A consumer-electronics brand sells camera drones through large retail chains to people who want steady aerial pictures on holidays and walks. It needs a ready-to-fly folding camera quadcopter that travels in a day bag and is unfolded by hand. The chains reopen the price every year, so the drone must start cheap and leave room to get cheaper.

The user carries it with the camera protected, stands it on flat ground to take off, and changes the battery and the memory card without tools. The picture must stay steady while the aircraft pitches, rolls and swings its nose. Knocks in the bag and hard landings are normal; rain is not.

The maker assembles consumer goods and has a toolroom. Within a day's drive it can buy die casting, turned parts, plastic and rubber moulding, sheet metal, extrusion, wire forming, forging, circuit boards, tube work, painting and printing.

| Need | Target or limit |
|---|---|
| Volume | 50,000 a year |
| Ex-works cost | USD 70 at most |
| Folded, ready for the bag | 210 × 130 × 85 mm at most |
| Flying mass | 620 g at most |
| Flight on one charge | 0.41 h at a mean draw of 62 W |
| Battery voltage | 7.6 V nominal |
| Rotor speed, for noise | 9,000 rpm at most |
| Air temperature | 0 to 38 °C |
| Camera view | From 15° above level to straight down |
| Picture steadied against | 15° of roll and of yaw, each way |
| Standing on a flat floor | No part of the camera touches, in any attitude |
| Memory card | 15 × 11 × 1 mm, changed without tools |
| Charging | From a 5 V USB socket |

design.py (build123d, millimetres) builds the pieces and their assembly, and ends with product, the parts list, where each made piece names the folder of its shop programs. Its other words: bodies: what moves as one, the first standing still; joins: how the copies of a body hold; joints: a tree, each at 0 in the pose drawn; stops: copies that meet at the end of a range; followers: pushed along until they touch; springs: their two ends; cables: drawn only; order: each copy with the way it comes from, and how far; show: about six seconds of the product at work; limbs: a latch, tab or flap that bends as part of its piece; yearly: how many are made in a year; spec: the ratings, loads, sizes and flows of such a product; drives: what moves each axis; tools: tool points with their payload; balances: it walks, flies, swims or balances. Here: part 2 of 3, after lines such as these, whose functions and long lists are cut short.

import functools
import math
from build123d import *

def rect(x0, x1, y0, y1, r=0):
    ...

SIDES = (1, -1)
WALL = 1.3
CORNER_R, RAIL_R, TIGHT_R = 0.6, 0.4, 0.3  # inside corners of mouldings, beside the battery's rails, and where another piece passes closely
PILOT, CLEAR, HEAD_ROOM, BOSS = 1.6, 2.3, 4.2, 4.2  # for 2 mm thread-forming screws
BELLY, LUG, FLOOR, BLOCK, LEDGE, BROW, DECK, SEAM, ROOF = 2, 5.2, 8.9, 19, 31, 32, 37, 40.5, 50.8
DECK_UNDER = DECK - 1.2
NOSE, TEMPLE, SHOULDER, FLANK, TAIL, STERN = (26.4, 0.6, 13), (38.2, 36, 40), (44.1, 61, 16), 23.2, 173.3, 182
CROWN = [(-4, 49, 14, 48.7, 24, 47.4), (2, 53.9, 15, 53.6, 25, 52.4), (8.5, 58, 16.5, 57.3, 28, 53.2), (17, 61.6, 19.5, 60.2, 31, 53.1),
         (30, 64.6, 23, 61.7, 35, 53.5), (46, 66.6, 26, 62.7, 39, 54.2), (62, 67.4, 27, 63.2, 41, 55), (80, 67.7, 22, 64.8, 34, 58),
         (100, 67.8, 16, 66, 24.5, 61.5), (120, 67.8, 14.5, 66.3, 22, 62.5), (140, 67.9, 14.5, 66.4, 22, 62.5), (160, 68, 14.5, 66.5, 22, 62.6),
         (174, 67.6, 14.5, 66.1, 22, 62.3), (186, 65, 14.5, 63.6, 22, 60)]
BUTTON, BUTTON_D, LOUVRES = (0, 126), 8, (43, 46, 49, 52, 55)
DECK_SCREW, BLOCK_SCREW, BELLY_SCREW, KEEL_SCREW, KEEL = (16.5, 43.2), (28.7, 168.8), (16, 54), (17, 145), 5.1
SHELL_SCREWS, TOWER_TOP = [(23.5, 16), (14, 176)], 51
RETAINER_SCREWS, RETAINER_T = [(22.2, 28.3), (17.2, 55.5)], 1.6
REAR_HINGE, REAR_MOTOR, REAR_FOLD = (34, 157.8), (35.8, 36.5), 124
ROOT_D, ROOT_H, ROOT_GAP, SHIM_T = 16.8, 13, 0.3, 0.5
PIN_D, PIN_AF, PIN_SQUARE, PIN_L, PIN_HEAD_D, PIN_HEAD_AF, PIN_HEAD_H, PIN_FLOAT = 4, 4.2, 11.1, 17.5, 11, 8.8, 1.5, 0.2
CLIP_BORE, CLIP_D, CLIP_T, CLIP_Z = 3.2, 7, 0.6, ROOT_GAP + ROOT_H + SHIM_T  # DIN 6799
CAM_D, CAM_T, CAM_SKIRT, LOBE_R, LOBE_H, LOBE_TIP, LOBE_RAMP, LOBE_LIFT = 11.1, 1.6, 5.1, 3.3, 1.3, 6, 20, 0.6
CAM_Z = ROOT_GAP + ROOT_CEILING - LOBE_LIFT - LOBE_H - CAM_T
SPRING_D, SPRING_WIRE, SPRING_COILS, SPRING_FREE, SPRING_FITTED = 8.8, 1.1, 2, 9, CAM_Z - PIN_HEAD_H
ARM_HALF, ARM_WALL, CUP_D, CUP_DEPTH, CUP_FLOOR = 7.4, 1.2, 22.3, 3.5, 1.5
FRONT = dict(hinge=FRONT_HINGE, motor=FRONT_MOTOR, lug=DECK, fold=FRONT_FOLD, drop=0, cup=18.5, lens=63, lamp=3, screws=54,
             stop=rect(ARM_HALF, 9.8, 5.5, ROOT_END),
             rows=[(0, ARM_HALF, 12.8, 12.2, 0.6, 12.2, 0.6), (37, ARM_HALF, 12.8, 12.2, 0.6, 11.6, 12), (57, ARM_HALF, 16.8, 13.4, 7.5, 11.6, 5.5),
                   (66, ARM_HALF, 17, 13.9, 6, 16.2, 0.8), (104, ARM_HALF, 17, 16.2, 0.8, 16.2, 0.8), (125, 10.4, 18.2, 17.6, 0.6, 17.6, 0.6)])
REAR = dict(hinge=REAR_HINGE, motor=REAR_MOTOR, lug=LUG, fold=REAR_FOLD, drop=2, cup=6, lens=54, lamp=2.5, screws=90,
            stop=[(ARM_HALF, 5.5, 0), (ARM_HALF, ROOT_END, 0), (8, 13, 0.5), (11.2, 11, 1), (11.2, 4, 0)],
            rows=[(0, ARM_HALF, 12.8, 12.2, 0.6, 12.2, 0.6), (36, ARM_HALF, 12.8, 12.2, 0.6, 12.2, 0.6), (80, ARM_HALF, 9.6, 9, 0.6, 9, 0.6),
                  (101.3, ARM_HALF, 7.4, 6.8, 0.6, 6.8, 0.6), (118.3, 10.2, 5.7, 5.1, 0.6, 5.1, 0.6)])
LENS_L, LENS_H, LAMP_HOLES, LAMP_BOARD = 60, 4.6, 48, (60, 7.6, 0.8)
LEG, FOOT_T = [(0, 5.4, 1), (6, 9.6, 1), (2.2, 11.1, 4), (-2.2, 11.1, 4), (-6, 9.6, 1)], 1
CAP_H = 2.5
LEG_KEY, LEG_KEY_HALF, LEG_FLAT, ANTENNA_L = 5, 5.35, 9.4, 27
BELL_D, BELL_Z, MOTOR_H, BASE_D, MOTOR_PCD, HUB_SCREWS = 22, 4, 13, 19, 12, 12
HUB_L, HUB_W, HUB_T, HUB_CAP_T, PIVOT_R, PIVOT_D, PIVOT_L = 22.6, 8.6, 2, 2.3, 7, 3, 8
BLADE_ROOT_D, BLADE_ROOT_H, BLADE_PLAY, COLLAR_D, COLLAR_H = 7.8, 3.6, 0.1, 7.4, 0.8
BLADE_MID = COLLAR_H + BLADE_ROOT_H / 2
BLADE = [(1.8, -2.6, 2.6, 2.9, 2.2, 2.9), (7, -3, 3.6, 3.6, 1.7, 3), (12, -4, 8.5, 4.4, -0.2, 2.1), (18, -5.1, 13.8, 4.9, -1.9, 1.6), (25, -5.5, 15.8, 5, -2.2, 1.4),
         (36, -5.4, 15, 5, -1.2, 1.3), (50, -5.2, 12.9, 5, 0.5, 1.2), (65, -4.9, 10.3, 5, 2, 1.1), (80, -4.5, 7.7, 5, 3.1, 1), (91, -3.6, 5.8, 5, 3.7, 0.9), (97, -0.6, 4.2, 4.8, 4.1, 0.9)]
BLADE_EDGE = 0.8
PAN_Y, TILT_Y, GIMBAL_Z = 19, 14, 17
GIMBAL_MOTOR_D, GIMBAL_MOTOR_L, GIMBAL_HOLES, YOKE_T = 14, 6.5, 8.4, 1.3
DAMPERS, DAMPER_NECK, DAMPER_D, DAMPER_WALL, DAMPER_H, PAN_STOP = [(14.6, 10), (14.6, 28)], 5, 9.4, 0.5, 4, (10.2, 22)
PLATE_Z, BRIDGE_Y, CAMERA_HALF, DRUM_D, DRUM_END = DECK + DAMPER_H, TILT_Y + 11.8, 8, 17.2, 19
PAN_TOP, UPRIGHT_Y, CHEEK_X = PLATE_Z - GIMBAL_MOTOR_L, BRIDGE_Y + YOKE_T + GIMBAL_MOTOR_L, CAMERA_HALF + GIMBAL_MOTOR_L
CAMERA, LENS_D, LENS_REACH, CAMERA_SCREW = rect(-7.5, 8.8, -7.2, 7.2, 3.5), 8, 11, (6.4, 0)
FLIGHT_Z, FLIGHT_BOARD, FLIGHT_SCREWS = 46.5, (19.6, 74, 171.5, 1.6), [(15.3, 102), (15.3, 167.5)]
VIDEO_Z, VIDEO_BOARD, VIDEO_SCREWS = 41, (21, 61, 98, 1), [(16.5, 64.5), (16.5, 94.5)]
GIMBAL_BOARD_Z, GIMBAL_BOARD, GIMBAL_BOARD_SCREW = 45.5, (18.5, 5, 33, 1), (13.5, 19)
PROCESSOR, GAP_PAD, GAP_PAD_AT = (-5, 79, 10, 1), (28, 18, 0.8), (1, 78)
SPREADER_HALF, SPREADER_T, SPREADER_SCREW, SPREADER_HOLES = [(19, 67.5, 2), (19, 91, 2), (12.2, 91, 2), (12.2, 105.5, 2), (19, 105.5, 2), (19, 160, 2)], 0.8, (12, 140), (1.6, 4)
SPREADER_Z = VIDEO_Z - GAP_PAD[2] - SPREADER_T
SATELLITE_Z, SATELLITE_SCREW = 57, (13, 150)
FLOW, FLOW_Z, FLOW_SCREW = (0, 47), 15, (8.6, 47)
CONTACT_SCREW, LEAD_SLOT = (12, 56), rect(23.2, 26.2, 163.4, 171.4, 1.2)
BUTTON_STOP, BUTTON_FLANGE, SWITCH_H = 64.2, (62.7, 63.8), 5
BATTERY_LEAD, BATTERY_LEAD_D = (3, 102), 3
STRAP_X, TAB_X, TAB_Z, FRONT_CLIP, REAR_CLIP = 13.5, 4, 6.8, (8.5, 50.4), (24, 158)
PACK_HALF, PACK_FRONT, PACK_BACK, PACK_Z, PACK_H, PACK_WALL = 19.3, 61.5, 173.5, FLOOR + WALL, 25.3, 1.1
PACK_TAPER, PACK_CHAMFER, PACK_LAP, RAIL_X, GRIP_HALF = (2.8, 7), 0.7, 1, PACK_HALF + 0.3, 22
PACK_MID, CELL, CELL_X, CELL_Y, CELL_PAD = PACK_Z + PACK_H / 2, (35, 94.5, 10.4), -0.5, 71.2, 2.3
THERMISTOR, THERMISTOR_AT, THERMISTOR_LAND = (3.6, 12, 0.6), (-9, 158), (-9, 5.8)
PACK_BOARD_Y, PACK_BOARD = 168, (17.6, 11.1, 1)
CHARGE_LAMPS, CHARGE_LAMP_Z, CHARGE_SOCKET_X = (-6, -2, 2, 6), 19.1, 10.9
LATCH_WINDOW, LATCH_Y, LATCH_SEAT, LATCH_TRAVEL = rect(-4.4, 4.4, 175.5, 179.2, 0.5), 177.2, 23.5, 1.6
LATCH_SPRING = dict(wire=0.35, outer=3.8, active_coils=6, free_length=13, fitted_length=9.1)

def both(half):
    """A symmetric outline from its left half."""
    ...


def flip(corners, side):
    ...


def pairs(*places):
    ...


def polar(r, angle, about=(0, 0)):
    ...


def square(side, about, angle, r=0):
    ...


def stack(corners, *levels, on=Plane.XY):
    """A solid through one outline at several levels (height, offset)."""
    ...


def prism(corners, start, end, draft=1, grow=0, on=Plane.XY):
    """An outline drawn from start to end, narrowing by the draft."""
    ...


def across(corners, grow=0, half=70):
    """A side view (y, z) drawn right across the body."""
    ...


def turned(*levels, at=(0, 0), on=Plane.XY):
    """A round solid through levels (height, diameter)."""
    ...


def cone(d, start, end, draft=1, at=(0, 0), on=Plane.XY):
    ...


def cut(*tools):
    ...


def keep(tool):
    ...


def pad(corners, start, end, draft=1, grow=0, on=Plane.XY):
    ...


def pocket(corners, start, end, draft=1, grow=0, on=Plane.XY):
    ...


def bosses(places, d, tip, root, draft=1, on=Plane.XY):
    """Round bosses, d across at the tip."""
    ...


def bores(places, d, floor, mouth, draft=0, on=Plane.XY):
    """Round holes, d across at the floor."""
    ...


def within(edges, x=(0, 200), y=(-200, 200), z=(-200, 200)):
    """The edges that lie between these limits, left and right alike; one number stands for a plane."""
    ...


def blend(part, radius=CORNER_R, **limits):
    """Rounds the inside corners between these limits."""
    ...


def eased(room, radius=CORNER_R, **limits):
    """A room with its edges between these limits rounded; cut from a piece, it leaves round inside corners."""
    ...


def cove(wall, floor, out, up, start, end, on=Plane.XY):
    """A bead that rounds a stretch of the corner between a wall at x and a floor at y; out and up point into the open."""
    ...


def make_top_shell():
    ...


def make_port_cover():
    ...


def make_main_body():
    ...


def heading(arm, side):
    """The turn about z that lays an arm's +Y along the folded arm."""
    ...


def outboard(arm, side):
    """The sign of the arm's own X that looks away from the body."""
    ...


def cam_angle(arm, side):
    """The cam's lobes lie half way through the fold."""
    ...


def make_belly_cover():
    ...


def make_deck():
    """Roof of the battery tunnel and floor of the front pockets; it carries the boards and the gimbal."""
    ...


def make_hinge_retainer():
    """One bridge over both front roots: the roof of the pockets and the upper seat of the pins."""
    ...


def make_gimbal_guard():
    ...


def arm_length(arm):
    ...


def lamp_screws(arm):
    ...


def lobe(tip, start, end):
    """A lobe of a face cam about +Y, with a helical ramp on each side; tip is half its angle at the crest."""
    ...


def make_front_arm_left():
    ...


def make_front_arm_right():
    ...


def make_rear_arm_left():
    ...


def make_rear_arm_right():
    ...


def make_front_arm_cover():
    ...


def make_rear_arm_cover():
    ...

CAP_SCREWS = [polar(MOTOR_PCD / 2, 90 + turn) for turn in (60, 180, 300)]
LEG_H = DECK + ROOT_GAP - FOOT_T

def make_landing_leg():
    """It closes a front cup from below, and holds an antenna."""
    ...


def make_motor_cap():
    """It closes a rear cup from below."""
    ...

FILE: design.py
def make_hinge_pin():
    """Its head keys into the lug and seats the spring, its square keys the cam, and its clip holds the hinge together in the arm."""
    with BuildPart() as pin:
        add(turned((0, PIN_AF * 1.5), (PIN_SQUARE - 0.1, PIN_AF * 1.5), (PIN_SQUARE + 0.5, PIN_D), (PIN_L - 0.4, PIN_D), (PIN_L, PIN_D - 0.8)))
        keep(prism(square(PIN_AF, (0, 0), 0), -1, PIN_L + 1, 0))
        with BuildSketch():
            Circle(PIN_HEAD_D / 2)
            Rectangle(PIN_HEAD_AF, PIN_HEAD_AF, mode=Mode.INTERSECT)
        extrude(amount=PIN_HEAD_H)
        with BuildSketch(Plane.XY.offset(CLIP_Z + CLIP_T)):
            Circle(PIN_D)
            Circle(CLIP_BORE / 2, mode=Mode.SUBTRACT)
        extrude(amount=-CLIP_T - 0.05, mode=Mode.SUBTRACT)
    return pin.part


def make_hinge_clip():
    with BuildPart() as clip:
        with BuildSketch():
            Circle(CLIP_D / 2)
            Circle(CLIP_BORE / 2, mode=Mode.SUBTRACT)
            Rectangle(CLIP_D, 2.7, align=(Align.MIN, Align.CENTER), mode=Mode.SUBTRACT)
        extrude(amount=CLIP_T)
    return clip.part


def make_hinge_cam():
    """The sliding half of the greased face cam. Its skirt covers the spring, and the arm's leads pass outside it."""
    with BuildPart() as cam:
        add(cone(CAM_D, CAM_T, -CAM_SKIRT, 0.55))
        bores([(0, 0)], SPRING_D + 0.4, 0, -CAM_SKIRT - 1, 0.55)
        cut(stack(square(PIN_AF + 0.2, (0, 0), 0), (-0.1, 0.3), (0.2, 0), (CAM_T + 1, 0)))
        add([lobe(LOBE_TIP, CAM_T, CAM_T + LOBE_H).rotate(Axis.Z, turn) for turn in (0, 180)])
    return cam.part


def ring(outer, inner, height):
    with BuildPart() as part:
        with BuildSketch():
            Circle(outer / 2)
            Circle(inner / 2, mode=Mode.SUBTRACT)
        extrude(amount=height)
    return part.part


def make_hinge_spring():
    return ring(SPRING_D, SPRING_D - 2 * SPRING_WIRE, SPRING_FITTED)


SHIM_D, SHIM_BORE = 14, PIN_D + 0.3


def make_hinge_shim():
    return ring(SHIM_D, SHIM_BORE, SHIM_T)


PIVOTS = pairs((PIVOT_R, 0))
HUB_GAP = BLADE_ROOT_H + 2 * (BLADE_PLAY + COLLAR_H)
# Each pin stands 2.1 deep in a collar of the hub, where it is pressed, and as deep in one of the cap
HUB_SOCKET, HUB_CAP_SEAT, PIVOT_TIGHT = (PIVOT_L - HUB_GAP) / 2, 0.4, 0.03


def make_propeller_hub():
    post = HUB_T + HUB_GAP - 0.6
    with BuildPart() as hub:
        with BuildSketch() as plan:
            SlotOverall(HUB_L, HUB_W)
            SlotOverall(HUB_SCREWS + 5.4, 5.4, rotation=90)
            fillet(plan.vertices().filter_by(lambda v: abs(v.X) < 3 and abs(v.Y) < 5), 1.5)
        extrude(amount=HUB_T)
        bosses([(0, 0)], 4.4, post, HUB_T - 0.5)
        bosses(PIVOTS, COLLAR_D, HUB_T + COLLAR_H, HUB_T - 0.5)
        bores([(0, side * HUB_SCREWS / 2) for side in SIDES], 2.2, -1, HUB_T + 1)
        # Sockets for the motor's shaft and the blade pins
        bores([(0, 0)], 2.1, 1.3, -1)
        bores([(0, 0)], PILOT, 1, post + 1)
        cut(*(turned((HUB_T - HUB_SOCKET, PIVOT_D - PIVOT_TIGHT), (HUB_T + COLLAR_H - 0.15, PIVOT_D - PIVOT_TIGHT), (HUB_T + COLLAR_H + 0.1, PIVOT_D + 0.4), at=at) for at in PIVOTS))
    return hub.part


def make_hub_cap():
    with BuildPart() as cap:
        with BuildSketch():
            RectangleRounded(HUB_L, HUB_W + 0.4, 3.8)
        extrude(amount=HUB_CAP_T)
        fillet(cap.edges().group_by(Axis.Z)[-1], 0.7)
        bosses([(0, 0)], 5.2, -0.6, 0.5, 0)
        bosses(PIVOTS, COLLAR_D, -COLLAR_H, 0.5)
        bores(PIVOTS, 1.2, 0, HUB_CAP_T + 1)
        bores([(0, 0)], 4, HUB_CAP_SEAT, HUB_CAP_T + 1)
        bores([(0, 0)], CLEAR, -1, HUB_CAP_T)
        # Sockets for the blade pins
        cut(*(turned((HUB_SOCKET + 0.1, PIVOT_D + 0.05), (0.15 - COLLAR_H, PIVOT_D + 0.05), (-0.1 - COLLAR_H, PIVOT_D + 0.5), at=at) for at in PIVOTS))
    return cap.part


def camber_line(row, hand, part, lift=0):
    """A point of a blade's section, part of the way from the leading edge to the trailing edge."""
    y, lead, trail, lead_z, trail_z, _ = row
    return Vector(hand * (lead + part * (trail - lead)), y, lead_z + part * (trail_z - lead_z) + 0.14 * (trail - lead) * part * (1 - part) + lift)


def blade(hand):
    """It points along +Y; hand 1 turns anticlockwise, seen from above."""
    sections = []
    for row in BLADE:
        edge = max(BLADE_EDGE, row[5] - 1.2)
        upper, lower = ([camber_line(row, hand, part, way * t / 2) for part, t in ((0, edge), (0.45, row[5]), (1, edge))] for way in SIDES)
        sections.append(Wire([Edge.make_spline(upper), Edge.make_line(upper[2], lower[2]), Edge.make_spline(lower[::-1]), Edge.make_line(lower[0], upper[0])]))
    with BuildPart() as part:
        add(Solid.make_loft(sections))
        add(turned((COLLAR_H, BLADE_ROOT_D - 0.15), (BLADE_MID, BLADE_ROOT_D), (COLLAR_H + BLADE_ROOT_H, BLADE_ROOT_D - 0.15)))
        bores([(0, 0)], PIVOT_D + 0.2, -1, HUB_GAP)
    return part.part


def make_blade_anticlockwise():
    return blade(1)


def make_blade_clockwise():
    return blade(-1)


MOTOR = "brushless outrunner motor 1806, 1700 KV, 7.6 V, 10 A, sensorless"


def make_motor_base():
    with BuildPart() as base:
        add(turned((0, BASE_D - 1), (0.5, BASE_D), (2.5, BASE_D), (2.5, 7), (10.4, 7)))
        cut(turned((-1, 5), (2.5, 5), (2.5, 4), (7.9, 4), (7.9, 5), (11, 5)))
        bores(CAP_SCREWS, 2, -1, 3)
    return base.part


def make_motor_stator():
    """Twelve wound teeth on a ring."""
    with BuildPart() as stator:
        with BuildSketch(Plane.XY.offset(4.6)):
            Circle(9)
            Circle(8.3, mode=Mode.SUBTRACT)
            with PolarLocations(8.6, 12, 15):
                Rectangle(2, 1, mode=Mode.SUBTRACT)
            Circle(4.9)
            Circle(3.5, mode=Mode.SUBTRACT)
        extrude(amount=5)
        with BuildSketch(*(Plane.YZ.rotated((0, 0, 30 * k)).offset(4.7) for k in range(12))):
            with Locations((0, 7.1)):
                RectangleRounded(2.3, 7, 1)
        extrude(amount=3.7)
    return stator.part


def make_motor_bell():
    """Four spokes, fourteen magnets and the shaft with its clip."""
    with BuildPart() as bell:
        add(turned((BELL_Z, BELL_D), (MOTOR_H - 1.6, BELL_D), (MOTOR_H, BELL_D - 2.6)))
        bores([(0, 0)], BELL_D - 1.6, MOTOR_H - 2, 0)
        with BuildSketch(Plane.XY.offset(MOTOR_H)) as windows:
            Circle(9.2)
            Circle(4.2, mode=Mode.SUBTRACT)
            Rectangle(4, BELL_D, mode=Mode.SUBTRACT)
            Rectangle(BELL_D, 3, mode=Mode.SUBTRACT)
            fillet(windows.vertices(), 1)
        extrude(amount=-3, mode=Mode.SUBTRACT)
        # A scallop bevels each window into the rim
        with Locations((0, 0, MOTOR_H + 5.2)), PolarLocations(10, 4, 45):
            Sphere(7, rotation=(0, 90, 0), mode=Mode.SUBTRACT)
        with BuildSketch(Plane.XY.offset(4.4)):
            with PolarLocations(9.75, 14):
                Rectangle(1.1, 3.4)
        extrude(amount=5.6)
        add(turned((-0.9, 2), (-0.5, 2), (-0.5, 3), (-0.1, 3), (-0.1, 2), (MOTOR_H + 1.2, 2)))
        bores([(0, side * HUB_SCREWS / 2) for side in SIDES], 2, MOTOR_H - 3, MOTOR_H + 1)
    return bell.part


def make_motor_bearing():
    return ring(5, 2.04, 2.5)


# ---------------------------------------------------------------- gimbal

GIMBAL_MOTOR = "brushless gimbal motor, 14 across, stator 11 x 2.5, 18 ohm, 3.2 hollow shaft, with Hall angle encoder"
GIMBAL_PAIR = [(0, side * GIMBAL_HOLES / 2) for side in SIDES]
# A flex's plug, 2.4 x 1.1, passes beside the three flexes that are already there
SHAFT_BORE, FLEX_WAY, FLEX_Y = 3.2, 3.4, BRIDGE_Y - 1.2


def make_gimbal_stator():
    with BuildPart() as stator:
        add(turned((0, GIMBAL_MOTOR_D), (2, GIMBAL_MOTOR_D), (2, 11), (4.5, 11)))
        bores([(0, 0)], 4.04, -1, 5)
        bores(GIMBAL_PAIR, 1.6, 2.3, -1)
    return stator.part


def make_gimbal_rotor():
    with BuildPart() as rotor:
        add(turned((2.2, GIMBAL_MOTOR_D), (GIMBAL_MOTOR_L, GIMBAL_MOTOR_D)))
        bores([(0, 0)], 11.4, 4.6, 2)
        bosses([(0, 0)], 4, 0.3, 5, 0)
        bores([(0, 0)], SHAFT_BORE, -1, 7)
        bores(GIMBAL_PAIR, 1.6, GIMBAL_MOTOR_L - 2.2, GIMBAL_MOTOR_L + 1)
    return rotor.part


def bellows(*levels):
    """Levels (height, diameter) of a damper's lower half, and those of the upper."""
    return [*levels, *((DAMPER_H - z, d) for z, d in reversed(levels))]


def damper_room():
    bore, belly = DAMPER_NECK - 2 * DAMPER_WALL, DAMPER_D - 2 * DAMPER_WALL
    return turned(*bellows((-20, bore), (0.7, bore), (1.5, belly - 0.55), (1.75, belly)))


def make_damper():
    deck, plate, head = DECK - DECK_UNDER, DAMPER_H + YOKE_T, DAMPER_NECK + 1.4
    with BuildPart() as damper:
        add(turned((-deck - 1.2, DAMPER_NECK), (-deck - 0.4, head), (-deck, head), (-deck, DAMPER_NECK),
                   *bellows((0, DAMPER_NECK), (0, DAMPER_NECK + 1), (0.5, DAMPER_NECK + 1), (1, DAMPER_D - 1), (1.5, DAMPER_D)),
                   (plate, DAMPER_NECK), (plate, head), (plate + 0.4, head), (plate + 1.2, DAMPER_NECK)))
        cut(damper_room())
    return damper.part


def make_gimbal_plate():
    top = PLATE_Z + YOKE_T
    with BuildPart() as plate:
        pad(both([(7.5, 9.5, 2), (10.5, 6, 2), (18.5, 6, 3.8), (18.5, 32, 3.8), (10.5, 32, 2), (7.5, 28.5, 2)]), PLATE_Z, top, 0)
        bosses(pairs(GIMBAL_BOARD_SCREW), BOSS, GIMBAL_BOARD_Z, top - 0.5)
        bores(pairs(GIMBAL_BOARD_SCREW), PILOT, PLATE_Z - 1, GIMBAL_BOARD_Z + 1)
        bores(pairs(*DAMPERS), DAMPER_NECK, PLATE_Z - 1, top + 1)
        bores([(0, PAN_Y)], FLEX_WAY, PLATE_Z - 1, top + 1)
        bores([(y, PAN_Y) for _, y in GIMBAL_PAIR], 1.8, PLATE_Z - 1, top + 1)
    return plate.part


def make_pan_yoke():
    """An angle from the pan motor's rotor down to the roll motor's stator."""
    back = UPRIGHT_Y + YOKE_T
    with BuildPart() as yoke:
        pad([(6.6, PAN_TOP, 0), (-6.6, PAN_TOP, 0), (-6.6, GIMBAL_Z - 6.6, 6.4), (6.6, GIMBAL_Z - 6.6, 6.4)], -back, -UPRIGHT_Y, 0, on=Plane.XZ)
        add(prism(both([(6.2, PAN_Y - 6.4, 6), (6.6, back, 0)]), PAN_TOP - 3, PAN_TOP, 0)
            & across([(back, PAN_TOP, 0), (0, PAN_TOP, 0), (0, PAN_TOP - 1.1, 0), (back, PAN_TOP - 1.5, 0)]))
        for side in SIDES:
            rib = [(UPRIGHT_Y + 0.5, PAN_TOP - 0.5, 0), (PAN_Y + 3, PAN_TOP - 0.5, 0), (PAN_Y + 3, PAN_TOP - 1.8, 0), (UPRIGHT_Y + 0.5, PAN_TOP - 9, 0)]
            add(across(rib) & prism(flip(rect(4.8, 6.1, 0, 50), side), -back, -PAN_Y, 1, on=Plane.XZ))
        # A finger stops the roll
        pad(rect(-1.2, 1.2, GIMBAL_Z + 7.5, GIMBAL_Z + 10.8, 0.5), -BRIDGE_Y - 0.2, -UPRIGHT_Y - 0.5, -1, on=Plane.XZ)
        bores([(y, PAN_Y) for _, y in GIMBAL_PAIR], 1.8, PAN_TOP - 3, PAN_TOP + 1)
        bores([(0, PAN_Y)], FLEX_WAY, PAN_TOP - 3, PAN_TOP + 1)
        bores([(y, GIMBAL_Z) for _, y in GIMBAL_PAIR], 1.8, -back - 1, 1 - UPRIGHT_Y, on=Plane.XZ)
        bores([(0, GIMBAL_Z), (0, PAN_TOP - 4)], FLEX_WAY, -back - 1, 1 - UPRIGHT_Y, on=Plane.XZ)
    return yoke.part


TILT_AXIS = Plane.YZ.shift_origin((0, TILT_Y, GIMBAL_Z))
IDLE_CHEEK, YOKE_ARM, PIN_SLOT = 12.3, 3.5, PIVOT_D + 0.1
PIN_SLOT_FLANK = [(0, PIN_SLOT / 2), (-4.5, PIN_SLOT / 2), (-7, PIN_SLOT / 2 + 1)]


def fork_room():
    return prism(rect(-IDLE_CHEEK, CHEEK_X, 0, 30), -BRIDGE_Y, 3, -0.55, -0.085, Plane.XZ)


def make_roll_yoke():
    """A fork from the roll motor's rotor round the camera: the tilt motor on the left, a slot for the bearing's pin on the right."""
    back, outer, reach = BRIDGE_Y + YOKE_T, CHEEK_X + YOKE_T, BRIDGE_Y + YOKE_T - TILT_Y
    cheek = [(reach, YOKE_ARM, 0), (6.4, YOKE_ARM - 0.2, 0), (3.2, 6.3, 3), (-6.3, 6.1, 5.8), (-6.3, -6.1, 5.8), (3.2, -6.3, 3), (6.4, 0.2 - YOKE_ARM, 0), (reach, -YOKE_ARM, 0)]
    with BuildPart() as yoke:
        bridge = [(4, -6.6, 3), (9, -YOKE_ARM, 2), (outer, -YOKE_ARM, 0), (outer, YOKE_ARM, 0), (9, YOKE_ARM, 2), (4, 6.6, 3)]
        pad(both([(x, GIMBAL_Z + z, r) for x, z, r in bridge]), -back, -BRIDGE_Y, 0, on=Plane.XZ)
        pad(cheek, CHEEK_X - 0.3, outer, 0, on=TILT_AXIS)
        pad(cheek, -outer, 0.3 - IDLE_CHEEK, 0, on=TILT_AXIS)
        cut(fork_room())
        # A rib stops the tilt, two ears the roll
        pad(rect(-IDLE_CHEEK - 0.5, 2 - IDLE_CHEEK, GIMBAL_Z - 0.6, GIMBAL_Z + 0.6), -TILT_Y - 4.9, -BRIDGE_Y - 0.5, -0.6, on=Plane.XZ)
        bosses(pairs(polar(7.8, 46, (0, GIMBAL_Z))), 2.6, -BRIDGE_Y, -back, 0, Plane.XZ)
        # The thick cheek is cored from outside
        pocket(rect(3.7, BRIDGE_Y - TILT_Y - 0.1, -2.1, 2.1, 0.8), -outer - 0.1, -IDLE_CHEEK - 1.3, on=TILT_AXIS)
        bores([(0, 0)], FLEX_WAY, CHEEK_X - 1, outer + 1, on=TILT_AXIS)
        bores([(FLEX_Y - TILT_Y - 0.6, 0)], SHAFT_BORE, CHEEK_X - 1, outer + 1, on=TILT_AXIS)
        bores(GIMBAL_PAIR, 1.8, CHEEK_X - 1, outer + 1, on=TILT_AXIS)
        # The pin comes with the camera and slides into a slot from the front; it is bonded there with epoxy once the motor's screws have set the axis
        with BuildSketch(TILT_AXIS.offset(-outer - 1)):
            Circle(PIN_SLOT / 2)
            Polygon(*((x, way * half) for way in SIDES for x, half in PIN_SLOT_FLANK[::way]), align=None)
        extrude(amount=outer + 2 - IDLE_CHEEK, mode=Mode.SUBTRACT)
        bores(GIMBAL_PAIR, 1.1, 1 - IDLE_CHEEK, -outer - 1, on=TILT_AXIS)
        bores([(x, GIMBAL_Z + z) for x, z in GIMBAL_PAIR], 1.8, -back - 1, 1 - BRIDGE_Y, on=Plane.XZ)
        bores([(0, GIMBAL_Z)], FLEX_WAY, -back - 1, 1 - BRIDGE_Y, on=Plane.XZ)
    return yoke.part


DRUM_SEAT = CHEEK_X + YOKE_T


def drum_rooms():
    """The drum's hollow, and the slot for the yoke's arm."""
    return [cone(DRUM_D - 2.5, DRUM_END - 1.2, CAMERA_HALF - 1, -0.7), prism(rect(5, 11, -YOKE_ARM - 0.2, YOKE_ARM + 0.2), DRUM_SEAT + 0.7, CAMERA_HALF - 1, -3)]


def make_drum_cap():
    """It covers the tilt motor or the bearing; z runs outward along the tilt axis."""
    with BuildPart() as drum:
        add(turned((CAMERA_HALF + 0.5, DRUM_D + 0.1), (DRUM_END - 0.6, DRUM_D - 0.2), (DRUM_END, DRUM_D - 1.4)))
        cut(*drum_rooms())
        bosses(GIMBAL_PAIR, 5.2, DRUM_SEAT, DRUM_END - 0.5, 0)
        bores(GIMBAL_PAIR, 3.4, DRUM_SEAT + 1, DRUM_END + 1)
        bores(GIMBAL_PAIR, 1.9, DRUM_SEAT - 1, DRUM_END)
    return drum.part


LENS_AXIS = Plane(origin=(0, 0, 0), x_dir=(0, 1, 0), z_dir=(-1, 0, 0))
BEARING_Z, TILT_FINS, CAMERA_SEAT = (8.8, 11.8), (-50, 125), CAMERA_HALF - 1.55


def camera_half(driven):
    """Half of the camera's case: x runs aft, z outward along the tilt axis."""
    with BuildPart() as half:
        pad(CAMERA, 0, CAMERA_HALF)
        pocket(CAMERA, -1, CAMERA_HALF - 1.3, 1, -1.1)
        cut(cone(LENS_D + 0.1, 5, 10, 0, on=LENS_AXIS))
        # Ribs that hold the sensor's board
        add([prism(rect(x, x + 1.1, way * 3.8, way * 6.6), CAMERA_HALF - 1, 0, 0.5, 0.05) for x in (1.6, 3.8) for way in SIDES])
        if driven:
            bosses([CAMERA_SCREW], 3.7, 0, CAMERA_HALF - 1, 0.7)
            bores([CAMERA_SCREW], 1.3, 6.1, -1)
            bores(GIMBAL_PAIR, 1.8, 5, CAMERA_HALF + 1)
            bores([(0, 0)], FLEX_WAY, 5, CAMERA_HALF + 1)
        else:
            bosses([(0, 0)], 9, BEARING_Z[1], CAMERA_HALF - 0.5)
            cut(turned((BEARING_Z[0], 7.1), (BEARING_Z[1] - 0.3, 7.1), (BEARING_Z[1] + 0.1, 7.6)), cone(5.6, 6, 10, 0))
            add(cone(5, 0, CAMERA_HALF - 0.5, -0.7, CAMERA_SCREW) & prism(CAMERA, 0, CAMERA_HALF, 1, -0.3))
            pocket(rect(CAMERA_SCREW[0] - 1.7, 12, -1.7, 1.7, 1.6), CAMERA_SEAT, CAMERA_HALF + 1, -1)
            bores([CAMERA_SCREW], 1.9, -1, CAMERA_HALF + 0.1, 0.5)
            # Fins that stop the tilt on the yoke's rib
            add([prism(rect(4, 6.6, -0.6, 0.6), BEARING_Z[1], CAMERA_HALF - 0.5, -1).rotate(Axis.Z, angle) for angle in TILT_FINS])
    return half.part


def make_camera_case_left():
    return camera_half(True)


def make_camera_case_right():
    return camera_half(False)


def make_camera_module():
    """Sensor board, holder and lens, looking along z."""
    with BuildPart() as module:
        pad(rect(-5.5, 5.5, -5.2, 5.2), -3.73, -2.77, 0)
        pad(rect(-3.5, 3.5, -4.5, 4.5), -3, 4.5, 0)
        add(turned((4, LENS_D), (LENS_REACH - 0.6, LENS_D), (LENS_REACH, LENS_D - 1), (LENS_REACH, 5), (LENS_REACH - 0.8, 3)))
    return module.part


def make_bearing_inner():
    return ring(4.3, 3, 3)


def make_bearing_outer():
    with BuildPart() as outer:
        add(ring(7, 5.8, 3))
        with BuildSketch(Plane.XY.offset(0.3)):
            Circle(3)
            Circle(2.17, mode=Mode.SUBTRACT)
        extrude(amount=2.4)
    return outer.part


# ---------------------------------------------------------------- battery

# The nose tapers, so that it finds the rails from anywhere in the tunnel's mouth
PACK = both([(PACK_HALF - PACK_TAPER[0], PACK_FRONT, 1.5), (PACK_HALF, PACK_FRONT + PACK_TAPER[1], 4), (PACK_HALF, PACK_BACK, 1.5)])
PACK_FLOOR = PACK_H / 2 - PACK_WALL
SOCKET, CAP_TONGUE_X, CAP_TONGUE_H, CAP_TONGUE_L, STRAP_W = (9, 4.3), 14.9, 5, 2.8, 8


def pack_rooms(way):
    """The hollow of a case half, from the seam at z = 0, and its notches."""
    over = -way * (PACK_LAP + 0.2)
    notch = lambda half, y0, y1, z: prism(rect(-half, half, y0, y1), way * z, over, -3)
    rooms = [eased(prism(PACK, over, way * PACK_FLOOR, 0.6, 0.02 - PACK_WALL), z=way * PACK_FLOOR), notch(SOCKET[0], PACK_FRONT - 1, PACK_FRONT + 2, SOCKET[1])]
    return rooms + [notch(CAP_TONGUE_X + 0.1, PACK_BACK - 2, PACK_BACK + 1, PACK_FLOOR - 1.2 if way < 0 else CAP_TONGUE_H + 0.1)]


def pack_half(way):
    """way is 1 for the upper half and -1 for the lower."""
    floor, clear = way * (PACK_H / 2 - 0.5), way * (STRAP_W / 2 + 0.6)
    with BuildPart() as half:
        add(stack(PACK, (0, 0), (way * (PACK_H / 2 - PACK_CHAMFER), -0.12), (way * PACK_H / 2, -0.12 - PACK_CHAMFER)))
        # The halves meet in a lap, with 0.1 for the adhesive
        if way < 0:
            pad(PACK, 0, PACK_LAP, 0, -0.6)
        else:
            pocket(PACK, -1, PACK_LAP + 0.1, 0, -0.5)
        cut(*pack_rooms(way))
        # Ribs behind the socket and the cells and round the board's edges, clear of the straps, and cheeks to which the cap's tongues are bonded
        pad(rect(-12, 12, CELL_Y - 1.3, CELL_Y - 0.1), floor, way * 2.5, 0.5)
        blend(half, y=(CELL_Y - 2, CELL_Y), z=way * PACK_FLOOR)
        for side in SIDES:
            for y in (PACK_BOARD_Y - 1.2, PACK_BOARD_Y + PACK_BOARD[2]):
                pad(flip(rect(16, PACK_HALF - 0.7, y, y + 1.2), side), floor, clear, 0.5)
            pad(flip(rect(16, 17.1, CELL_Y + CELL[1] + 0.1, PACK_BOARD_Y - 0.6), side), floor, clear, 0.5)
            pad(flip(rect(CAP_TONGUE_X + 0.05, CAP_TONGUE_X + 1.3, PACK_BACK - CAP_TONGUE_L, PACK_BACK - 0.7), side), floor, way * (PACK_LAP + 0.2), 0.5)
        if way < 0:
            pocket(rect(CHARGE_SOCKET_X - 4, CHARGE_SOCKET_X + 4, PACK_BOARD_Y + 0.9, PACK_BOARD_Y + 4.2, 0.8), floor - 2, floor + 0.7, 0)
        # Pegs and holes that locate the halves
        pegs = pairs((13.4, PACK_FRONT + 4.6))
        bosses(pegs, 3.8, 0, floor, 0.5)
        blend(half, x=(10, 16), y=(PACK_FRONT + 2, CELL_Y - 2), z=way * PACK_FLOOR)
        if way > 0:
            bosses(pegs, 1.7, -2, 0.5, 0)
        else:
            bores(pegs, 1.8, -8, 1)
    return half.part


def make_battery_case_upper():
    return pack_half(1)


def make_battery_case_lower():
    return pack_half(-1)


PACK_CAP = rect(-PACK_HALF - 0.2, PACK_HALF + 0.2, PACK_Z - 0.1, PACK_Z + PACK_H + 0.1, 1.5)
GRIP_Y, CAP_FLOOR = STERN - 1.4, STERN - 1.2


def cap_rooms():
    """The cap's hollow, and the slot for the latch's barb."""
    hollow = prism([(x, z, 1.1 + CORNER_R + 0.2) for x, z, _ in PACK_CAP], 1 - PACK_BACK, -CAP_FLOOR, 0.6, -1.1, Plane.XZ)
    return [eased(hollow, y=CAP_FLOOR), prism(rect(-4.15, 4.15, 33, 38), -179, 1 - PACK_BACK, -3, on=Plane.XZ)]


def make_battery_cap():
    with BuildPart() as cap:
        add(stack(PACK_CAP, (-PACK_BACK, -0.08), (-GRIP_Y, 0), on=Plane.XZ))
        # Its back stands out on both sides, for a finger and thumb to hook behind
        add(stack(rect(-GRIP_HALF, GRIP_HALF, PACK_CAP[0][1], PACK_CAP[2][1], 1.5), (-GRIP_Y, 0), (0.5 - STERN, -0.02), (-STERN, -0.5), on=Plane.XZ))
        add([cove(side * (PACK_HALF + 0.2), GRIP_Y, side, -1, PACK_Z + 1.4, PACK_Z + PACK_H - 1.4) for side in SIDES])
        cut(*cap_rooms())
        # Two tongues are bonded in the case; guides and spring seat of the latch
        add([prism(flip(rect(CAP_TONGUE_X - 1.2, CAP_TONGUE_X, PACK_MID - CAP_TONGUE_H, PACK_MID + CAP_TONGUE_H), side), CAP_TONGUE_L - PACK_BACK, 0.6 - STERN, -0.5, -0.02, Plane.XZ) for side in SIDES])
        blend(cap, x=(CAP_TONGUE_X - 2, CAP_TONGUE_X + 1), y=CAP_FLOOR)
        guides = both([(5.4, LATCH_SEAT - 1.25, 0), (5.4, 33, 0), (4.15, 33, 0), (4.15, LATCH_SEAT, TIGHT_R + 0.1)])
        pad(guides, 0.6 - STERN, -PACK_BACK - 0.3, 0.5, on=Plane.XZ)
        blend(cap, TIGHT_R, x=(0, 6), y=CAP_FLOOR)
        pocket(rect(-3.2, 3.2, 28.8 - LATCH_TRAVEL, 32.2, 0.6), -STERN - 1, 2 - STERN, 0, on=Plane.XZ)
        bores([(x, CHARGE_LAMP_Z) for x in CHARGE_LAMPS], 1.8, -STERN - 1, 2 - STERN, on=Plane.XZ)
    return cap.part


def make_battery_latch():
    """A slider with a thumb pad; its barb rises into the deck."""
    front, back, foot, under, top = PACK_BACK + 0.2, STERN - 1.35, LATCH_SEAT + LATCH_TRAVEL, LATCH_SEAT + LATCH_SPRING["fitted_length"], 34.4
    side = [(front, foot), (front + 1.3, foot), (front + 1.3, under), (back - 1.3, under), (back - 1.3, foot), (back - 0.3, foot), (back, foot + 0.3), (back, top - 0.5), (back - 0.5, top),
            (178.8, top), (178.8, DECK - 0.1), (178.1, DECK - 0.1), (175.9, DECK_UNDER - 0.4), (175.9, top), (front, top)]
    with BuildPart() as latch:
        add([stack([(y, z, 0) for y, z in side], (-4, -0.04), (0, 0), (4, -0.04), on=Plane.YZ),
             prism(rect(back - 0.5, STERN + 1.3, 29, 32, 0.4), -2.9, 2.9, 0, on=Plane.YZ)])
        bosses([(0, LATCH_Y)], 2.6, under - 2.5, under + 0.5, 0)
    return latch.part


def make_latch_spring():
    return ring(LATCH_SPRING["outer"], LATCH_SPRING["outer"] - 2 * LATCH_SPRING["wire"], LATCH_SPRING["fitted_length"])


def make_cell():
    width, length, thick = CELL
    with BuildPart() as cell:
        pad(rect(-width / 2, width / 2, 0, thick, 2), 0, -length, 0, on=Plane.XZ)
        fillet(within(cell.edges(), y=0), 1)
    return cell.part


def make_cell_pad():
    """As squeezed between the cells' edges; between two of them the cells swell freely."""
    return slab(4, CELL[1] - 6, CELL_PAD, 0.5)


def make_thermistor():
    return slab(*THERMISTOR, 0.5)


BLADES_X = (-6, -3, 2, 6)  # uneven, so that the pack can't be plugged in upside down


def make_battery_socket():
    half, high = SOCKET
    with BuildPart() as socket:
        pad(rect(0.05 - half, half - 0.05, PACK_FRONT, CELL_Y - 1.35), 0.05 - high, high - 0.05, 0)
        pad(rect(-half - 1.5, half + 1.5, PACK_FRONT + 1.35, PACK_FRONT + 2.6), -high - 1.5, high + 1.5, 0)
        cut(*(prism(rect(x - 0.4, x + 0.4, PACK_FRONT - 1, PACK_FRONT + 7), -3.2, 3.2, 0) for x in BLADES_X))
    return socket.part


def make_contact_block():
    with BuildPart() as block:
        pad(rect(-9, 9, 53, PACK_FRONT - 0.4, 0.8), PACK_MID - 5, DECK_UNDER, 0)
        pad(rect(-14.2, 14.2, 53.8, 58.2, 2), DECK_UNDER - 5.5, DECK_UNDER, 0)
        bores(pairs(CONTACT_SCREW), PILOT, DECK_UNDER - 6, DECK)
    return block.part


def make_contact_blade():
    with BuildPart() as contact:
        pad(rect(PACK_FRONT - 0.4, PACK_FRONT + 6.5, PACK_MID - 3, PACK_MID + 3, 0.5), -0.4, 0.4, 0, on=Plane.YZ)
    return contact.part

# ---------------------------------------------------------------- boards, sensors and small parts

def board(size, screws, leads=()):
    half, front, back, thick = size
    with BuildPart() as bare:
        with BuildSketch():
            with Locations((0, (front + back) / 2)):
                RectangleRounded(2 * half, back - front, 1.5)
            if screws:
                with Locations(*screws):
                    Circle(1.1, mode=Mode.SUBTRACT)
            if leads:
                with Locations(*leads):
                    Circle(BATTERY_LEAD_D / 2, mode=Mode.SUBTRACT)
        extrude(amount=thick)
    return bare.part


LAMP_SIZE = (LAMP_BOARD[1] / 2, -LAMP_BOARD[0] / 2, LAMP_BOARD[0] / 2, LAMP_BOARD[2])
PACK_BOARD_SIZE = (PACK_BOARD[0], -PACK_BOARD[1], PACK_BOARD[1], PACK_BOARD[2])
LAMP_BOARD_SCREWS = [(0, side * LAMP_HOLES / 2) for side in SIDES]


def make_flight_board():
    return board(FLIGHT_BOARD, pairs(*FLIGHT_SCREWS), pairs(BATTERY_LEAD))


def make_video_board():
    return board(VIDEO_BOARD, pairs(*VIDEO_SCREWS))


def make_gimbal_board():
    return board(GIMBAL_BOARD, pairs(GIMBAL_BOARD_SCREW))


def make_battery_board():
    return board(PACK_BOARD_SIZE, [])


def make_lamp_board():
    return board(LAMP_SIZE, LAMP_BOARD_SCREWS)


def slab(width, length, height, radius):
    with BuildPart() as part:
        with BuildSketch():
            RectangleRounded(width, length, radius)
        extrude(amount=height)
    return part.part


def make_image_processor():
    return slab(PROCESSOR[2], PROCESSOR[2], PROCESSOR[3], 0.2)


def make_heat_spreader():
    """It takes the video board's 2 W through a gap pad, and sheds them from 60 cm2 into the air that passes over the deck."""
    screw, post = SPREADER_HOLES
    with BuildPart() as spreader:
        pad(both(SPREADER_HALF), 0, SPREADER_T, 0)
        bores(pairs(SPREADER_SCREW), screw, -1, 2)
        bores([BUTTON], post, -1, 2)
    return spreader.part


def make_gap_pad():
    return slab(*GAP_PAD, 1)


def make_satellite_module():
    with BuildPart() as module:
        add(slab(32, 22, 1, 2))
        pad(rect(-9, 9, -9, 9, 2), 1, 5, 0)
        pad(rect(-8, 8, -7, 7, 0.5), 0, -2.2, 0)
        bores(pairs((SATELLITE_SCREW[0], 0)), CLEAR, -1, 2)
    return module.part


def make_flow_camera():
    with BuildPart() as camera:
        add(slab(22, 11, 1, 1.5))
        add(turned((0, 8), (-3, 8), (-3, 6.4), (-8, 6.4), (-8, 3.5), (-7.5, 2.5)))
        bores(pairs((FLOW_SCREW[0], 0)), CLEAR, -1, 2)
    return camera.part


def make_cable_clip():
    with BuildPart() as clip:
        half = [(2.2, 0), (2.2, 0.8), (1.2, 0.8), (1.2, 8.8), (0.5, 8.8), (0.2, 8.4), (0.5, 8.1), (0.5, 0.8)]
        pad(both([(x, z, 0) for x, z in half]), -2, 2, 0, on=Plane.XZ)
    return clip.part


def make_antenna():
    with BuildPart() as antenna:
        Cylinder(0.75, ANTENNA_L, align=(Align.CENTER, Align.CENTER, Align.MIN))
    return antenna.part


SWITCH_Z = FLIGHT_Z + FLIGHT_BOARD[3]


def make_power_button():
    """A cap flush with the crown. Its stem rests on the switch, and its flange floats under the guide, so that the shell never presses it."""
    top, (under, over) = CROWN[9][1], BUTTON_FLANGE
    with BuildPart() as button:
        add(turned((under, BUTTON_D + 2.4), (over, BUTTON_D + 2.4), (over, BUTTON_D + 0.1), (top - 0.3, BUTTON_D), (top, BUTTON_D - 0.6)))
        bores([(0, 0)], BUTTON_D - 2.4, top - 1.2, under - 1, 1)
        bosses([(0, 0)], 2.2, SWITCH_Z + SWITCH_H, top - 0.6, 0.6)
    return button.part


def make_switch_body():
    with BuildPart() as body:
        add(slab(6, 6, 3.5, 0.2))
        add([prism(rect(-4.5, 4.5, y - 0.35, y + 0.35), 0, 0.3, 0) for y in (-2.25, 2.25)])
        bores([(0, 0)], 3.7, 2.2, 4)
    return body.part


def make_switch_button():
    with BuildPart() as button:
        add(turned((2.7, 3.5), (SWITCH_H - 0.15, 3.5), (SWITCH_H, 3.2)))
    return button.part


def pan_screw(d, length, head, height, point):
    with BuildPart() as screw:
        add(turned((-length, 0.2 * d if point else 0.75 * d), (-length + (0.8 if point else 0.12) * d, d), (0, d), (0, head), (0.5 * height, head), (height, 0.65 * head)))
        cut(*(prism(rect(-a * d, a * d, -b * d, b * d), height + 0.1, 0.4 * height, 0) for a, b in ((0.5, 0.1), (0.1, 0.5))))
    return screw.part


def tapping_screw(d, length):
    return pan_screw(d, length, 1.9 * d, 0.83 * d, True)


def machine_screw(d, length):
    return pan_screw(d, length, 2 * d, 0.8 * d, False)


def make_dowel_pin():
    with BuildPart() as pin:
        Cylinder(PIVOT_D / 2, PIVOT_L, align=(Align.CENTER, Align.CENTER, Align.MIN))
        chamfer(pin.edges().filter_by(GeomType.CIRCLE), 0.3)
    return pin.part


def rubber_foot(d, height):
    with BuildPart() as foot:
        add(turned((0, d), (-height, 0.84 * d)))
    return foot.part


# ---------------------------------------------------------------- places

# Each corner: name, arm, side, hand of its propeller, and as folded the angle of its hub and of its two blades
CORNERS = [("front left", FRONT, 1, -1, -10, (169, 162.5)), ("front right", FRONT, -1, 1, 20, (195, 198.5)),
           ("rear left", REAR, 1, 1, 0, (3.4, -0.3)), ("rear right", REAR, -1, -1, 0, (0.3, -3.4))]
DOWN = Rot(180, 0, 0)


def arm_place(arm, side):
    return Pos(side * arm["hinge"][0], arm["hinge"][1], arm["lug"] + ROOT_GAP) * Rot(0, 0, heading(arm, side))


def lug_place(arm, side, z=0):
    return Pos(side * arm["hinge"][0], arm["hinge"][1], arm["lug"] + z) * Rot(0, 0, cam_angle(arm, side))


def cup_place(arm, side, z):
    return arm_place(arm, side) * Pos(0, arm_length(arm), z) * Rot(0, 0, -outboard(arm, side) * (90 - arm["screws"]))


def motor_place(arm, side):
    return cup_place(arm, side, arm["cup"] - CUP_DEPTH)


def hub_place(arm, side, angle):
    return Pos(motor_place(arm, side).position) * Pos(0, 0, MOTOR_H) * Rot(0, 0, angle)


ARMS = [(arm, side) for _, arm, side, *_ in CORNERS]
HUBS = [hub_place(arm, side, angle) for _, arm, side, _, angle, _ in CORNERS]
BLADES = [(hand, Pos((hub * Pos(x, 0, HUB_T + BLADE_PLAY)).position) * Rot(0, 0, angle)) for hub, (*_, hand, _, angles) in zip(HUBS, CORNERS) for (x, _), angle in zip(PIVOTS, angles)]
PAN_MOTOR = Pos(0, PAN_Y, PLATE_Z) * DOWN * Rot(0, 0, 90)
ROLL_MOTOR = Pos(0, UPRIGHT_Y, GIMBAL_Z) * Rot(90, 0, 0)
TILT_LEFT = TILT_AXIS.location
TILT_RIGHT = TILT_LEFT * DOWN
TILT_MOTOR = TILT_LEFT * Pos(0, 0, CHEEK_X) * DOWN
GIMBAL_MOTORS = [(PAN_MOTOR, PAN_MOTOR), (ROLL_MOTOR * Rot(0, 0, 90), ROLL_MOTOR), (TILT_MOTOR, TILT_MOTOR)]
GIMBAL_SCREWS = [face * Pos(*at) for stator, rotor in GIMBAL_MOTORS for face in (stator * Pos(0, 0, -YOKE_T) * DOWN, rotor * Pos(0, 0, GIMBAL_MOTOR_L + YOKE_T)) for at in GIMBAL_PAIR]
PACK_BOARD_PLACE = Pos(0, PACK_BOARD_Y, PACK_MID) * Rot(90, 0, 0) * Rot(0, 180, 0)
ANTENNA = Pos(0, 8.75, 1.5 - LEG_H)


def at_height(z, *places, turn=Rot(0, 0, 0)):
    return [Pos(x, y, z) * turn for x, y in pairs(*places)]


if __name__ == "__main__":
    front_cover, rear_cover, leg, cap, lamp = make_front_arm_cover(), make_rear_arm_cover(), make_landing_leg(), make_motor_cap(), make_lamp_board()
    pin, cam, spring, shim = make_hinge_pin(), make_hinge_cam(), make_hinge_spring(), make_hinge_shim()
    hinge_clip, cell_pad = make_hinge_clip(), make_cell_pad()
    base, stator, bell, bearing = make_motor_base(), make_motor_stator(), make_motor_bell(), make_motor_bearing()
    hub, hub_cap, dowel, blades = make_propeller_hub(), make_hub_cap(), make_dowel_pin(), {1: make_blade_anticlockwise(), -1: make_blade_clockwise()}
    gimbal_stator, gimbal_rotor, damper, drum = make_gimbal_stator(), make_gimbal_rotor(), make_damper(), make_drum_cap()
    cell, contact, antenna, clip = make_cell(), make_contact_blade(), make_antenna(), make_cable_clip()
    long_screw, short_screw, small_screw = tapping_screw(2, 6), tapping_screw(2, 5), tapping_screw(1.4, 4)
    motor_screw, hub_screw, gimbal_screw, drum_screw = machine_screw(2, 5), machine_screw(2, 4), machine_screw(1.6, 3), machine_screw(1.6, 4)
    body_foot, cap_foot, leg_foot = rubber_foot(13, BELLY + 1), rubber_foot(6, FOOT_T), rubber_foot(4, FOOT_T)
    assembly = Compound(children=[
        Pos() * make_main_body(),  # Main body-1
        Pos() * make_deck(),  # Deck-1
        Pos() * make_top_shell(),  # Top shell-1
        Pos() * make_port_cover(),  # Port cover-1
        Pos() * make_belly_cover(),  # Belly cover-1
        Pos() * make_hinge_retainer(),  # Hinge retainer-1
        Pos() * make_gimbal_guard(),  # Gimbal guard-1
        arm_place(FRONT, 1) * make_front_arm_left(),  # Front arm left-1
        arm_place(FRONT, -1) * make_front_arm_right(),  # Front arm right-1
        arm_place(REAR, 1) * make_rear_arm_left(),  # Rear arm left-1
        arm_place(REAR, -1) * make_rear_arm_right(),  # Rear arm right-1
        *[arm_place(FRONT, side) * front_cover for side in SIDES],  # Front arm cover
        *[arm_place(REAR, side) * rear_cover for side in SIDES],  # Rear arm cover
        *[cup_place(FRONT, side, 0) * leg for side in SIDES],  # Landing leg
        *[cup_place(FRONT, side, 0) * ANTENNA * antenna for side in SIDES],  # Antenna
        *[cup_place(FRONT, side, 0) * Pos(0, 8.5, -LEG_H) * leg_foot for side in SIDES],  # Leg foot
        *[cup_place(REAR, side, -REAR["drop"]) * cap for side in SIDES],  # Motor cap
        *[cup_place(REAR, side, -REAR["drop"] - CAP_H) * cap_foot for side in SIDES],  # Cap foot
        *[place * body_foot for place in at_height(BELLY + 1, REAR_HINGE)],  # Body foot
        *[arm_place(arm, side) * Pos(0, arm["lens"], arm["lamp"] + LAMP_BOARD[2]) * Rot(0, 180, 0) * lamp for arm, side in ARMS],  # Lamp board
        *[arm_place(arm, side) * Pos(*at, arm["lamp"] - 1.2) * DOWN * long_screw for arm, side in ARMS for at in lamp_screws(arm)],  # Arm cover screw
        *[lug_place(arm, side) * pin for arm, side in ARMS],  # Hinge pin
        *[lug_place(arm, side, PIN_HEAD_H) * spring for arm, side in ARMS],  # Hinge spring
        *[lug_place(arm, side, CAM_Z) * cam for arm, side in ARMS],  # Hinge cam
        *[lug_place(arm, side, ROOT_GAP + ROOT_H) * shim for arm, side in ARMS],  # Hinge shim
        *[lug_place(arm, side, CLIP_Z) * hinge_clip for arm, side in ARMS],  # Hinge clip
        *[motor_place(arm, side) * base for arm, side in ARMS],  # Motor base
        *[motor_place(arm, side) * stator for arm, side in ARMS],  # Motor stator
        *[motor_place(arm, side) * Pos(0, 0, z) * bearing for arm, side in ARMS for z in (0, 7.9)],  # Motor bearing
        *[place * Pos(0, 0, -MOTOR_H) * bell for place in HUBS],  # Motor bell
        *[motor_place(arm, side) * Pos(*at, -CUP_FLOOR - 1.2) * DOWN * motor_screw for arm, side in ARMS for at in CAP_SCREWS],  # Motor screw, nylon patch
        *[place * hub for place in HUBS],  # Propeller hub
        *[place * Pos(0, side * HUB_SCREWS / 2, HUB_T) * hub_screw for place in HUBS for side in SIDES],  # Hub screw, nylon patch
        *[place * Pos(*at, HUB_T - HUB_SOCKET) * dowel for place in HUBS for at in PIVOTS],  # Blade pin
        *[place * blades[hand] for hand, place in BLADES if hand > 0],  # Propeller blade CCW
        *[place * blades[hand] for hand, place in BLADES if hand < 0],  # Propeller blade CW
        *[place * Pos(0, 0, HUB_T + HUB_GAP) * hub_cap for place in HUBS],  # Hub cap
        *[place * Pos(0, 0, HUB_T + HUB_GAP + HUB_CAP_SEAT) * long_screw for place in HUBS],  # Hub cap screw
        *[place * damper for place in at_height(DECK, *DAMPERS)],  # Damper
        Pos() * make_gimbal_plate(),  # Gimbal plate-1
        Pos() * make_pan_yoke(),  # Pan yoke-1
        Pos() * make_roll_yoke(),  # Roll yoke-1
        *[place * gimbal_stator for place, _ in GIMBAL_MOTORS],  # Gimbal motor stator
        *[place * gimbal_rotor for _, place in GIMBAL_MOTORS],  # Gimbal motor rotor
        *[place * gimbal_screw for place in GIMBAL_SCREWS[:8] + GIMBAL_SCREWS[10:]],  # Gimbal screw, nylon patch
        *[place * drum for place in (TILT_LEFT, TILT_RIGHT)],  # Drum cap
        *[TILT_LEFT * Pos(*at, DRUM_SEAT + 1) * drum_screw for at in GIMBAL_PAIR],  # Tilt motor screw, nylon patch
        *[TILT_RIGHT * Pos(*at, DRUM_SEAT + 1) * small_screw for at in GIMBAL_PAIR],  # Drum screw
        TILT_LEFT * make_camera_case_left(),  # Camera case left-1
        TILT_RIGHT * make_camera_case_right(),  # Camera case right-1
        TILT_LEFT * LENS_AXIS.location * make_camera_module(),  # Camera module-1
        TILT_RIGHT * Pos(*CAMERA_SCREW, CAMERA_SEAT) * tapping_screw(1.7, 12),  # Camera screw-1
        TILT_RIGHT * Pos(0, 0, BEARING_Z[0]) * make_bearing_outer(),  # Tilt bearing outer-1
        TILT_RIGHT * Pos(0, 0, BEARING_Z[0]) * make_bearing_inner(),  # Tilt bearing inner-1
        TILT_RIGHT * Pos(0, 0, BEARING_Z[0] - 0.3) * dowel,  # Tilt pin-1
        Pos(0, 0, GIMBAL_BOARD_Z) * make_gimbal_board(),  # Gimbal board-1
        Pos(0, 0, VIDEO_Z) * make_video_board(),  # Video board-1
        Pos(*PROCESSOR[:2], VIDEO_Z + VIDEO_BOARD[3]) * make_image_processor(),  # Image processor-1
        Pos(*GAP_PAD_AT, SPREADER_Z + SPREADER_T) * make_gap_pad(),  # Gap pad-1
        Pos(0, 0, SPREADER_Z) * make_heat_spreader(),  # Heat spreader-1
        *[place * small_screw for place in at_height(SPREADER_Z + SPREADER_T, SPREADER_SCREW)],  # Spreader screw
        Pos(0, 0, FLIGHT_Z) * make_flight_board(),  # Flight board-1
        *[place * short_screw for z, holes in ((GIMBAL_BOARD_Z + GIMBAL_BOARD[3], [GIMBAL_BOARD_SCREW]), (VIDEO_Z + VIDEO_BOARD[3], VIDEO_SCREWS)) for place in at_height(z, *holes)],  # Board screw
        *[place * long_screw for place in at_height(SWITCH_Z, *FLIGHT_SCREWS)],  # Flight board screw
        Pos(*BUTTON, SWITCH_Z) * make_switch_body(),  # Power switch body-1
        Pos(*BUTTON, SWITCH_Z) * make_switch_button(),  # Power switch button-1
        Pos(*BUTTON) * make_power_button(),  # Power button-1
        Pos(0, SATELLITE_SCREW[1], SATELLITE_Z) * make_satellite_module(),  # Satellite module-1
        Pos(*FLOW, FLOW_Z) * make_flow_camera(),  # Flow camera-1
        *[place * short_screw for place in at_height(SATELLITE_Z, SATELLITE_SCREW, turn=DOWN) + at_height(FLOW_Z + 1, FLOW_SCREW)],  # Sensor screw
        *[place * clip for place in at_height(DECK, FRONT_CLIP) + at_height(BLOCK + WALL, REAR_CLIP)],  # Cable clip
        Pos() * make_contact_block(),  # Contact block-1
        *[Pos(x, 0, 0) * contact for x in BLADES_X],  # Contact blade
        *[place * long_screw for place in at_height(DECK, CONTACT_SCREW)],  # Contact block screw
        *[place * long_screw for place in at_height(DECK, DECK_SCREW) + at_height(DECK - 1.8, BLOCK_SCREW)],  # Deck screw
        *[place * long_screw for place in at_height(ROOF + RETAINER_T, *RETAINER_SCREWS)],  # Retainer screw
        *[place * long_screw for z, at in ((FLOOR, BELLY_SCREW), (KEEL, KEEL_SCREW), (BLOCK, BLOCK_SCREW)) for place in at_height(z - 1.3, at, turn=DOWN)],  # Belly screw
        *[place * long_screw for place in at_height(TOWER_TOP - 1.3, *SHELL_SCREWS, turn=DOWN)],  # Shell screw
        Pos(0, 0, PACK_MID) * make_battery_case_lower(),  # Battery case lower-1
        Pos(0, 0, PACK_MID) * make_battery_case_upper(),  # Battery case upper-1
        *[Pos(CELL_X, CELL_Y, PACK_Z + PACK_WALL + k * (CELL[2] + CELL_PAD)) * cell for k in range(2)],  # Battery cell
        *[Pos(CELL_X + side * (CELL[0] / 2 - 4), CELL_Y + CELL[1] / 2, PACK_MID - CELL_PAD / 2) * cell_pad for side in SIDES],  # Cell pad
        Pos(*THERMISTOR_AT, PACK_MID - CELL_PAD / 2) * make_thermistor(),  # Thermistor-1
        Pos(0, 0, PACK_MID) * make_battery_socket(),  # Battery socket-1
        PACK_BOARD_PLACE * make_battery_board(),  # Battery board-1
        Pos() * make_battery_cap(),  # Battery cap-1
        Pos() * make_battery_latch(),  # Battery latch-1
        Pos(0, LATCH_Y, LATCH_SEAT) * make_latch_spring(),  # Latch spring-1
    ])


# ---------------------------------------------------------------- product

RED, BLACK, SMOKED, LENS = "#a81f26 plastic", "#1b1c1f plastic", "#0e1013 glossy plastic", "#0e1013 translucent plastic"
# Screws that go into metal shake with the motors; a patch locks them, since liquid thread lock cracks ABS
MOTOR_SCREW, HUB_SCREW, GIMBAL_SCREW, TILT_SCREW = (f"{name} screw, nylon patch" for name in ("Motor", "Hub", "Gimbal", "Tilt motor"))
X, Y, Z, BACK_X, BACK_Y, BACK_Z = [1, 0, 0], [0, 1, 0], [0, 0, 1], [-1, 0, 0], [0, -1, 0], [0, 0, -1]


def made(material, finish, *names):
    return {name: {"folder": name.lower().replace(" ", "_"), "material": material, "finish": finish} for name in names}


def standard(size, *names):
    return {name: {"bought": size, "finish": "black rubber" if size.startswith("FOOT") else "blackened steel"} for name in names}


def unit(name, material, finish, grams, **more):
    return {"bought": name, "material": material, "finish": finish, "grams": grams, **more}


def tapped(d, pitch, places, start, end):
    return [{"male": False, "d": d, "pitch": pitch, "from": [*at, start], "to": [*at, end]} for at in places]


def copies(name, first, count=1):
    return [f"{name}-{first + k}" for k in range(count)]


def put(names, way=None, travel=30):
    return {"put": [names] if isinstance(names, str) else names, **({"from": way, "travel": travel} if way else {})}


def point(place, *at):
    return [round(v, 3) for v in (place * Pos(*at)).position]


pieces = {
    **made("ABS", RED, "Main body", "Deck", "Top shell", "Port cover", "Belly cover", "Power button"),
    **made("PC-ABS", RED, "Front arm left", "Front arm right", "Rear arm left", "Rear arm right", "Landing leg", "Motor cap"),
    **made("PC", SMOKED, "Gimbal guard"),
    **made("PC", LENS, "Front arm cover", "Rear arm cover"),
    **made("PA6-GF30", BLACK, "Hinge retainer", "Propeller hub", "Hub cap", "Propeller blade CW", "Propeller blade CCW", "Gimbal plate", "Pan yoke", "Roll yoke"),
    **made("ABS", BLACK, "Drum cap", "Camera case left", "Camera case right"),
    **made("PC-ABS V0", BLACK, "Battery case lower", "Battery case upper"),
    **made("PC-ABS V0", RED, "Battery cap"),
    **made("acetal (POM)", "white plastic", "Hinge cam"),
    **made("acetal (POM)", BLACK, "Battery latch"),
    **made("PET", BLACK, "Hinge shim"),
    **made("silicone", "grey rubber", "Damper"),
    **made("cold-heading steel C10C", "zinc steel", "Hinge pin"),
    **made("stainless steel 304", "stainless steel", "Hinge spring", "Latch spring"),
    **made("aluminium 1050-H14", "black anodised", "Heat spreader"),
    **made("FR4", "green", "Flight board", "Video board", "Gimbal board", "Battery board", "Lamp board"),
    **standard("TAPPING 2x6", "Arm cover screw", "Retainer screw", "Belly screw", "Shell screw", "Flight board screw", "Contact block screw", "Deck screw", "Hub cap screw"),
    **standard("TAPPING 2x5", "Board screw", "Sensor screw"),
    **standard("TAPPING 1.4x4", "Drum screw", "Spreader screw"),
    **standard("DIN6799 3.2", "Hinge clip"),
    **standard("TAPPING 1.7x12", "Camera screw"),
    **standard("ISO7045 M2x5", MOTOR_SCREW),
    **standard("ISO7045 M2x4", HUB_SCREW),
    **standard("ISO7045 M1.6x3", GIMBAL_SCREW),
    **standard("ISO7045 M1.6x4", TILT_SCREW),
    **standard("ISO2338 3x8", "Blade pin", "Tilt pin"),
    **standard("FOOT 13x3", "Body foot"),
    **standard("FOOT 6x1", "Cap foot"),
    **standard("FOOT 4x1", "Leg foot"),
    "Tilt bearing inner": {"bought": "BEARING 683"},
    "Tilt bearing outer": {"bought": "BEARING 683"},
    "Motor base": unit(MOTOR, "aluminium", "black anodised", 2.4, threads=tapped(2, 0.4, CAP_SCREWS, 0, 2.5)),
    "Motor stator": unit(MOTOR, "copper on silicon steel", "copper", 10),
    "Motor bearing": unit(MOTOR, "bearing steel", "steel", 0.3),
    "Motor bell": unit(MOTOR, "steel with NdFeB magnets", "aluminium", 9, threads=tapped(2, 0.4, [(0, side * HUB_SCREWS / 2) for side in SIDES], MOTOR_H, MOTOR_H - 2)),
    "Gimbal motor stator": unit(GIMBAL_MOTOR, "aluminium, copper and silicon steel", "black anodised", 3, threads=tapped(1.6, 0.35, GIMBAL_PAIR, 0, 2.3)),
